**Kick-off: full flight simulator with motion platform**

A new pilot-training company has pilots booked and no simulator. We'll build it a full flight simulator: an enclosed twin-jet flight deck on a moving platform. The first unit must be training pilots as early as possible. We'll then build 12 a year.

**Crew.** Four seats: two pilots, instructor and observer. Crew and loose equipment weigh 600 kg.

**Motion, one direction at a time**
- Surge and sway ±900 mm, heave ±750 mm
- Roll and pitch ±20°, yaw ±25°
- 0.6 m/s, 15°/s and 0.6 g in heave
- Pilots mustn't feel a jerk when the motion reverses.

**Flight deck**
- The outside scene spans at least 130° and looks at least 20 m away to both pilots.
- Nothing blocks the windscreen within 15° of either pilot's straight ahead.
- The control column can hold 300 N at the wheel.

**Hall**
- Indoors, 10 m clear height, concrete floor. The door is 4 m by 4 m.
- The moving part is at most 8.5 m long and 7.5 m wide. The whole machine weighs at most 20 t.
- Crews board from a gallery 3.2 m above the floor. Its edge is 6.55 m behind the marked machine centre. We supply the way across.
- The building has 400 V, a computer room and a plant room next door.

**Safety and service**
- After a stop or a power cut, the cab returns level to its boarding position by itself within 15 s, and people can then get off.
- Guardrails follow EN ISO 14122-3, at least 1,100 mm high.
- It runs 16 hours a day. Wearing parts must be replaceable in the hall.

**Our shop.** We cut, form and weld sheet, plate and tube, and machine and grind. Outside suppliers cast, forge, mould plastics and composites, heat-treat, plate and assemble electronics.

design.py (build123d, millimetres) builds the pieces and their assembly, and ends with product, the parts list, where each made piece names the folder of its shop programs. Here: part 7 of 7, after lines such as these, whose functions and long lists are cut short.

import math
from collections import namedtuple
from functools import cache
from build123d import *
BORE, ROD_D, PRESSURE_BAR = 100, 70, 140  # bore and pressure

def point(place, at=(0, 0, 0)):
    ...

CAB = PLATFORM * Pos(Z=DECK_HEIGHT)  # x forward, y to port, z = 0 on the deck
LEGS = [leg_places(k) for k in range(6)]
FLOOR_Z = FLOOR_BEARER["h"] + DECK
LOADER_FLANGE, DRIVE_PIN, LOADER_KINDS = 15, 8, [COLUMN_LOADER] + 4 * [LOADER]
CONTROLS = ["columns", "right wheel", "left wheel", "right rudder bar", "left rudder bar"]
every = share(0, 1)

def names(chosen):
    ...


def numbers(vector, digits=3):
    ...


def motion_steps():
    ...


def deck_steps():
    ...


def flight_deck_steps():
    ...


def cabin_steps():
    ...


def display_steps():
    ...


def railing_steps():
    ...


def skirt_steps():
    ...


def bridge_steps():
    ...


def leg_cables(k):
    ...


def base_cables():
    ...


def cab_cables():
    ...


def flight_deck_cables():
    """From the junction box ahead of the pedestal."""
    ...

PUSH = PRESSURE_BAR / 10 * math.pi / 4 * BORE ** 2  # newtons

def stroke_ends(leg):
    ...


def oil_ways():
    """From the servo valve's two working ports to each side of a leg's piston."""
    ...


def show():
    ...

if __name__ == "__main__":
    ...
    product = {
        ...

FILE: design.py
        "stops": [*[{"joint": f"leg {k + 1}.slide", "at": end, "between": [f"Piston-{k + 1}", f"{block} block-{k + 1}"]} for k, leg in enumerate(LEGS) for end, block in zip(stroke_ends(leg), ("Base", "Head"))],
                  {"joint": "door", "at": 0, "between": ["Door-1", "Door stop-1"]}, {"joint": "door", "at": 90, "between": ["Door-1", "Door stop-2"]},
                  {"joint": "gate", "at": 0, "between": ["Gate tab-1", "Gate lock-1"]}, {"joint": "gate", "at": 90, "between": ["Gate hoop-1", "Door stop-3"]},
                  *[{"joint": "latch", "at": end, "between": ["Latch lever-1", "Latch body-1"]} for end in (0, 90)]],
        # A leg is rated by its push; it pulls with 56 kN, on the ring round the rod
        "drives": [*[{"joint": f"leg {n}.slide", "by": [f"Barrel-{n}", f"Piston-{n}"], "rated": round(PUSH, -3), "peak": round(PUSH, -3), "speed": 600} for n in range(1, 7)],
                   *[{"joint": name, "by": names(pair), "rated": kind.torque, "peak": 2 * kind.torque, "speed": 180}
                     for name, kind, *pair in zip(CONTROLS, LOADER_KINDS, every("Column loader case", "Loader case"), every("Column loader output", "Loader output"))],
                   {"joint": "drawbridge", "by": ["Bridge drive case-1", "Bridge drive shaft-1"], "rated": 2800, "peak": 2800, "speed": 10, "brake": True}],
        "tools": [{"on": "Cockpit floor-1", "at": numbers(point(CAB, (450, 0, FLOOR_Z))), "payload_kg": 600}],
        # Oil, 140 bar from the pump room (left out, with its relief and check valves, its 3 micron pressure filter and its two mains): supply block > distributors, each with two accumulators and a safety block
        #   > pressure hose > abort valve > servo valve > cylinder; return and drain hoses lead back. Each distributor also charges a reserve through its block's check valve > a hose to each of two abort valves.
        # 24 V 10 A from the motion cabinet (left out) at each terminal box > the safety block's dump valve (0.8 A), the reserve's pressure switch, and a trunk to each leg's valve board, whose five leads reach the servo valve's coil
        #   (8 mA amplifier), the position transducer and both pressure transducers (4-20 mA inputs, read against a sense wire), and the abort valve (1.25 A on a pair of its own; its spool switch is read back).
        # 230 V from the wall > standby battery, 24 V > the drawbridge's power pack (45 A) > two hoses to its actuator. The pack's control lead to the motion cabinet also keeps the safety relays,
        #   the position transducers and the bridge switch alive without the mains.
        # 400 V 32 A in the thick bundle > power cabinet > 230 V: the projector electronics (three leads of 6.5 A; a cable on to each head), the vacuum pump (1.1 A), and by a loom to the junction box
        #   five control loaders with their own drivers (9 A peak for the columns, 3.5 A for the others); 24 V 60 A: six subracks with the interface cards, touch screens, smoke sensor, lamps, landing switch, gate lock,
        #   and by the second loom six displays, quadrant, overhead panel, toe brakes and accelerometer; amplifiers: loudspeakers and shakers. Each has a lead of its own,
        #   with an earth core on 230 V; the cab's frame is earthed by a wire and screw of its own. The air conditioner has its own 400 V cord from the wall.
        # Signals, in the thin bundle from the host computer and the image generator (both left out): the bus goes by the power cabinet to subracks, displays and loaders, whose force loops couple the two wheels
        #   and the two rudder bars; a harness from each subrack reaches the panels' switches and lamps through the junction box; video and deflection have a cable of their own to the projector electronics.
        # Stop loop, two channels: six stop buttons (pedestal, desk, gate, three terminal boxes), the door switch, the gate lock and the bridge switch, which sees the bridge fully up. Any of them drops the safety relays,
        #   which break both poles of each abort valve's pair; so does a reserve under 130 bar, or a loss of the mains. The reserves then draw all six legs in, and the cab is parked and level in about 10 s.
        #   A stop button also cuts the loaders' contactors and the dump valves, which empty the distributors' accumulators but not the reserves; these run down through the parked legs.
        # Ways off: the bridge moves only while all six legs read parked and all six abort valves read shut. After a stop or a loss of the mains it comes down by itself, on the battery, and can't be raised;
        #   the hand pump stands in for that. The gate lock lets go when the landing switch sees the bridge landed, without current, or by the escape release, which frees the way to the ladder.
        "cables": [*[one for k in range(6) for one in leg_cables(k)], *base_cables(), *cab_cables(), *flight_deck_cables()],
        "order": [*motion_steps(), *deck_steps(), *flight_deck_steps(), *cabin_steps(), *display_steps(), *railing_steps(), *skirt_steps(), *bridge_steps()],
        "show": show(),
        "carries": [{"on": [seat.name], "newtons": 1500} for seat in every("Crew seat")],
        "stands": False,  # anchored to the hall's floor; the drawbridge and the bundles' fixed ends are on its wall, whose fixings are left out
        "mounted": names(every("Anchor", "Wall post", "Air conditioner") + every("Bundle connector")[2:]),
        "spec": {"grams": 17000000,
                 "loads": [{"in": name, "bar": PRESSURE_BAR} for name in ("Barrel-1", "Transfer pipe-1", "Pressure standpipe-1")], "flows": oil_ways()},
    }
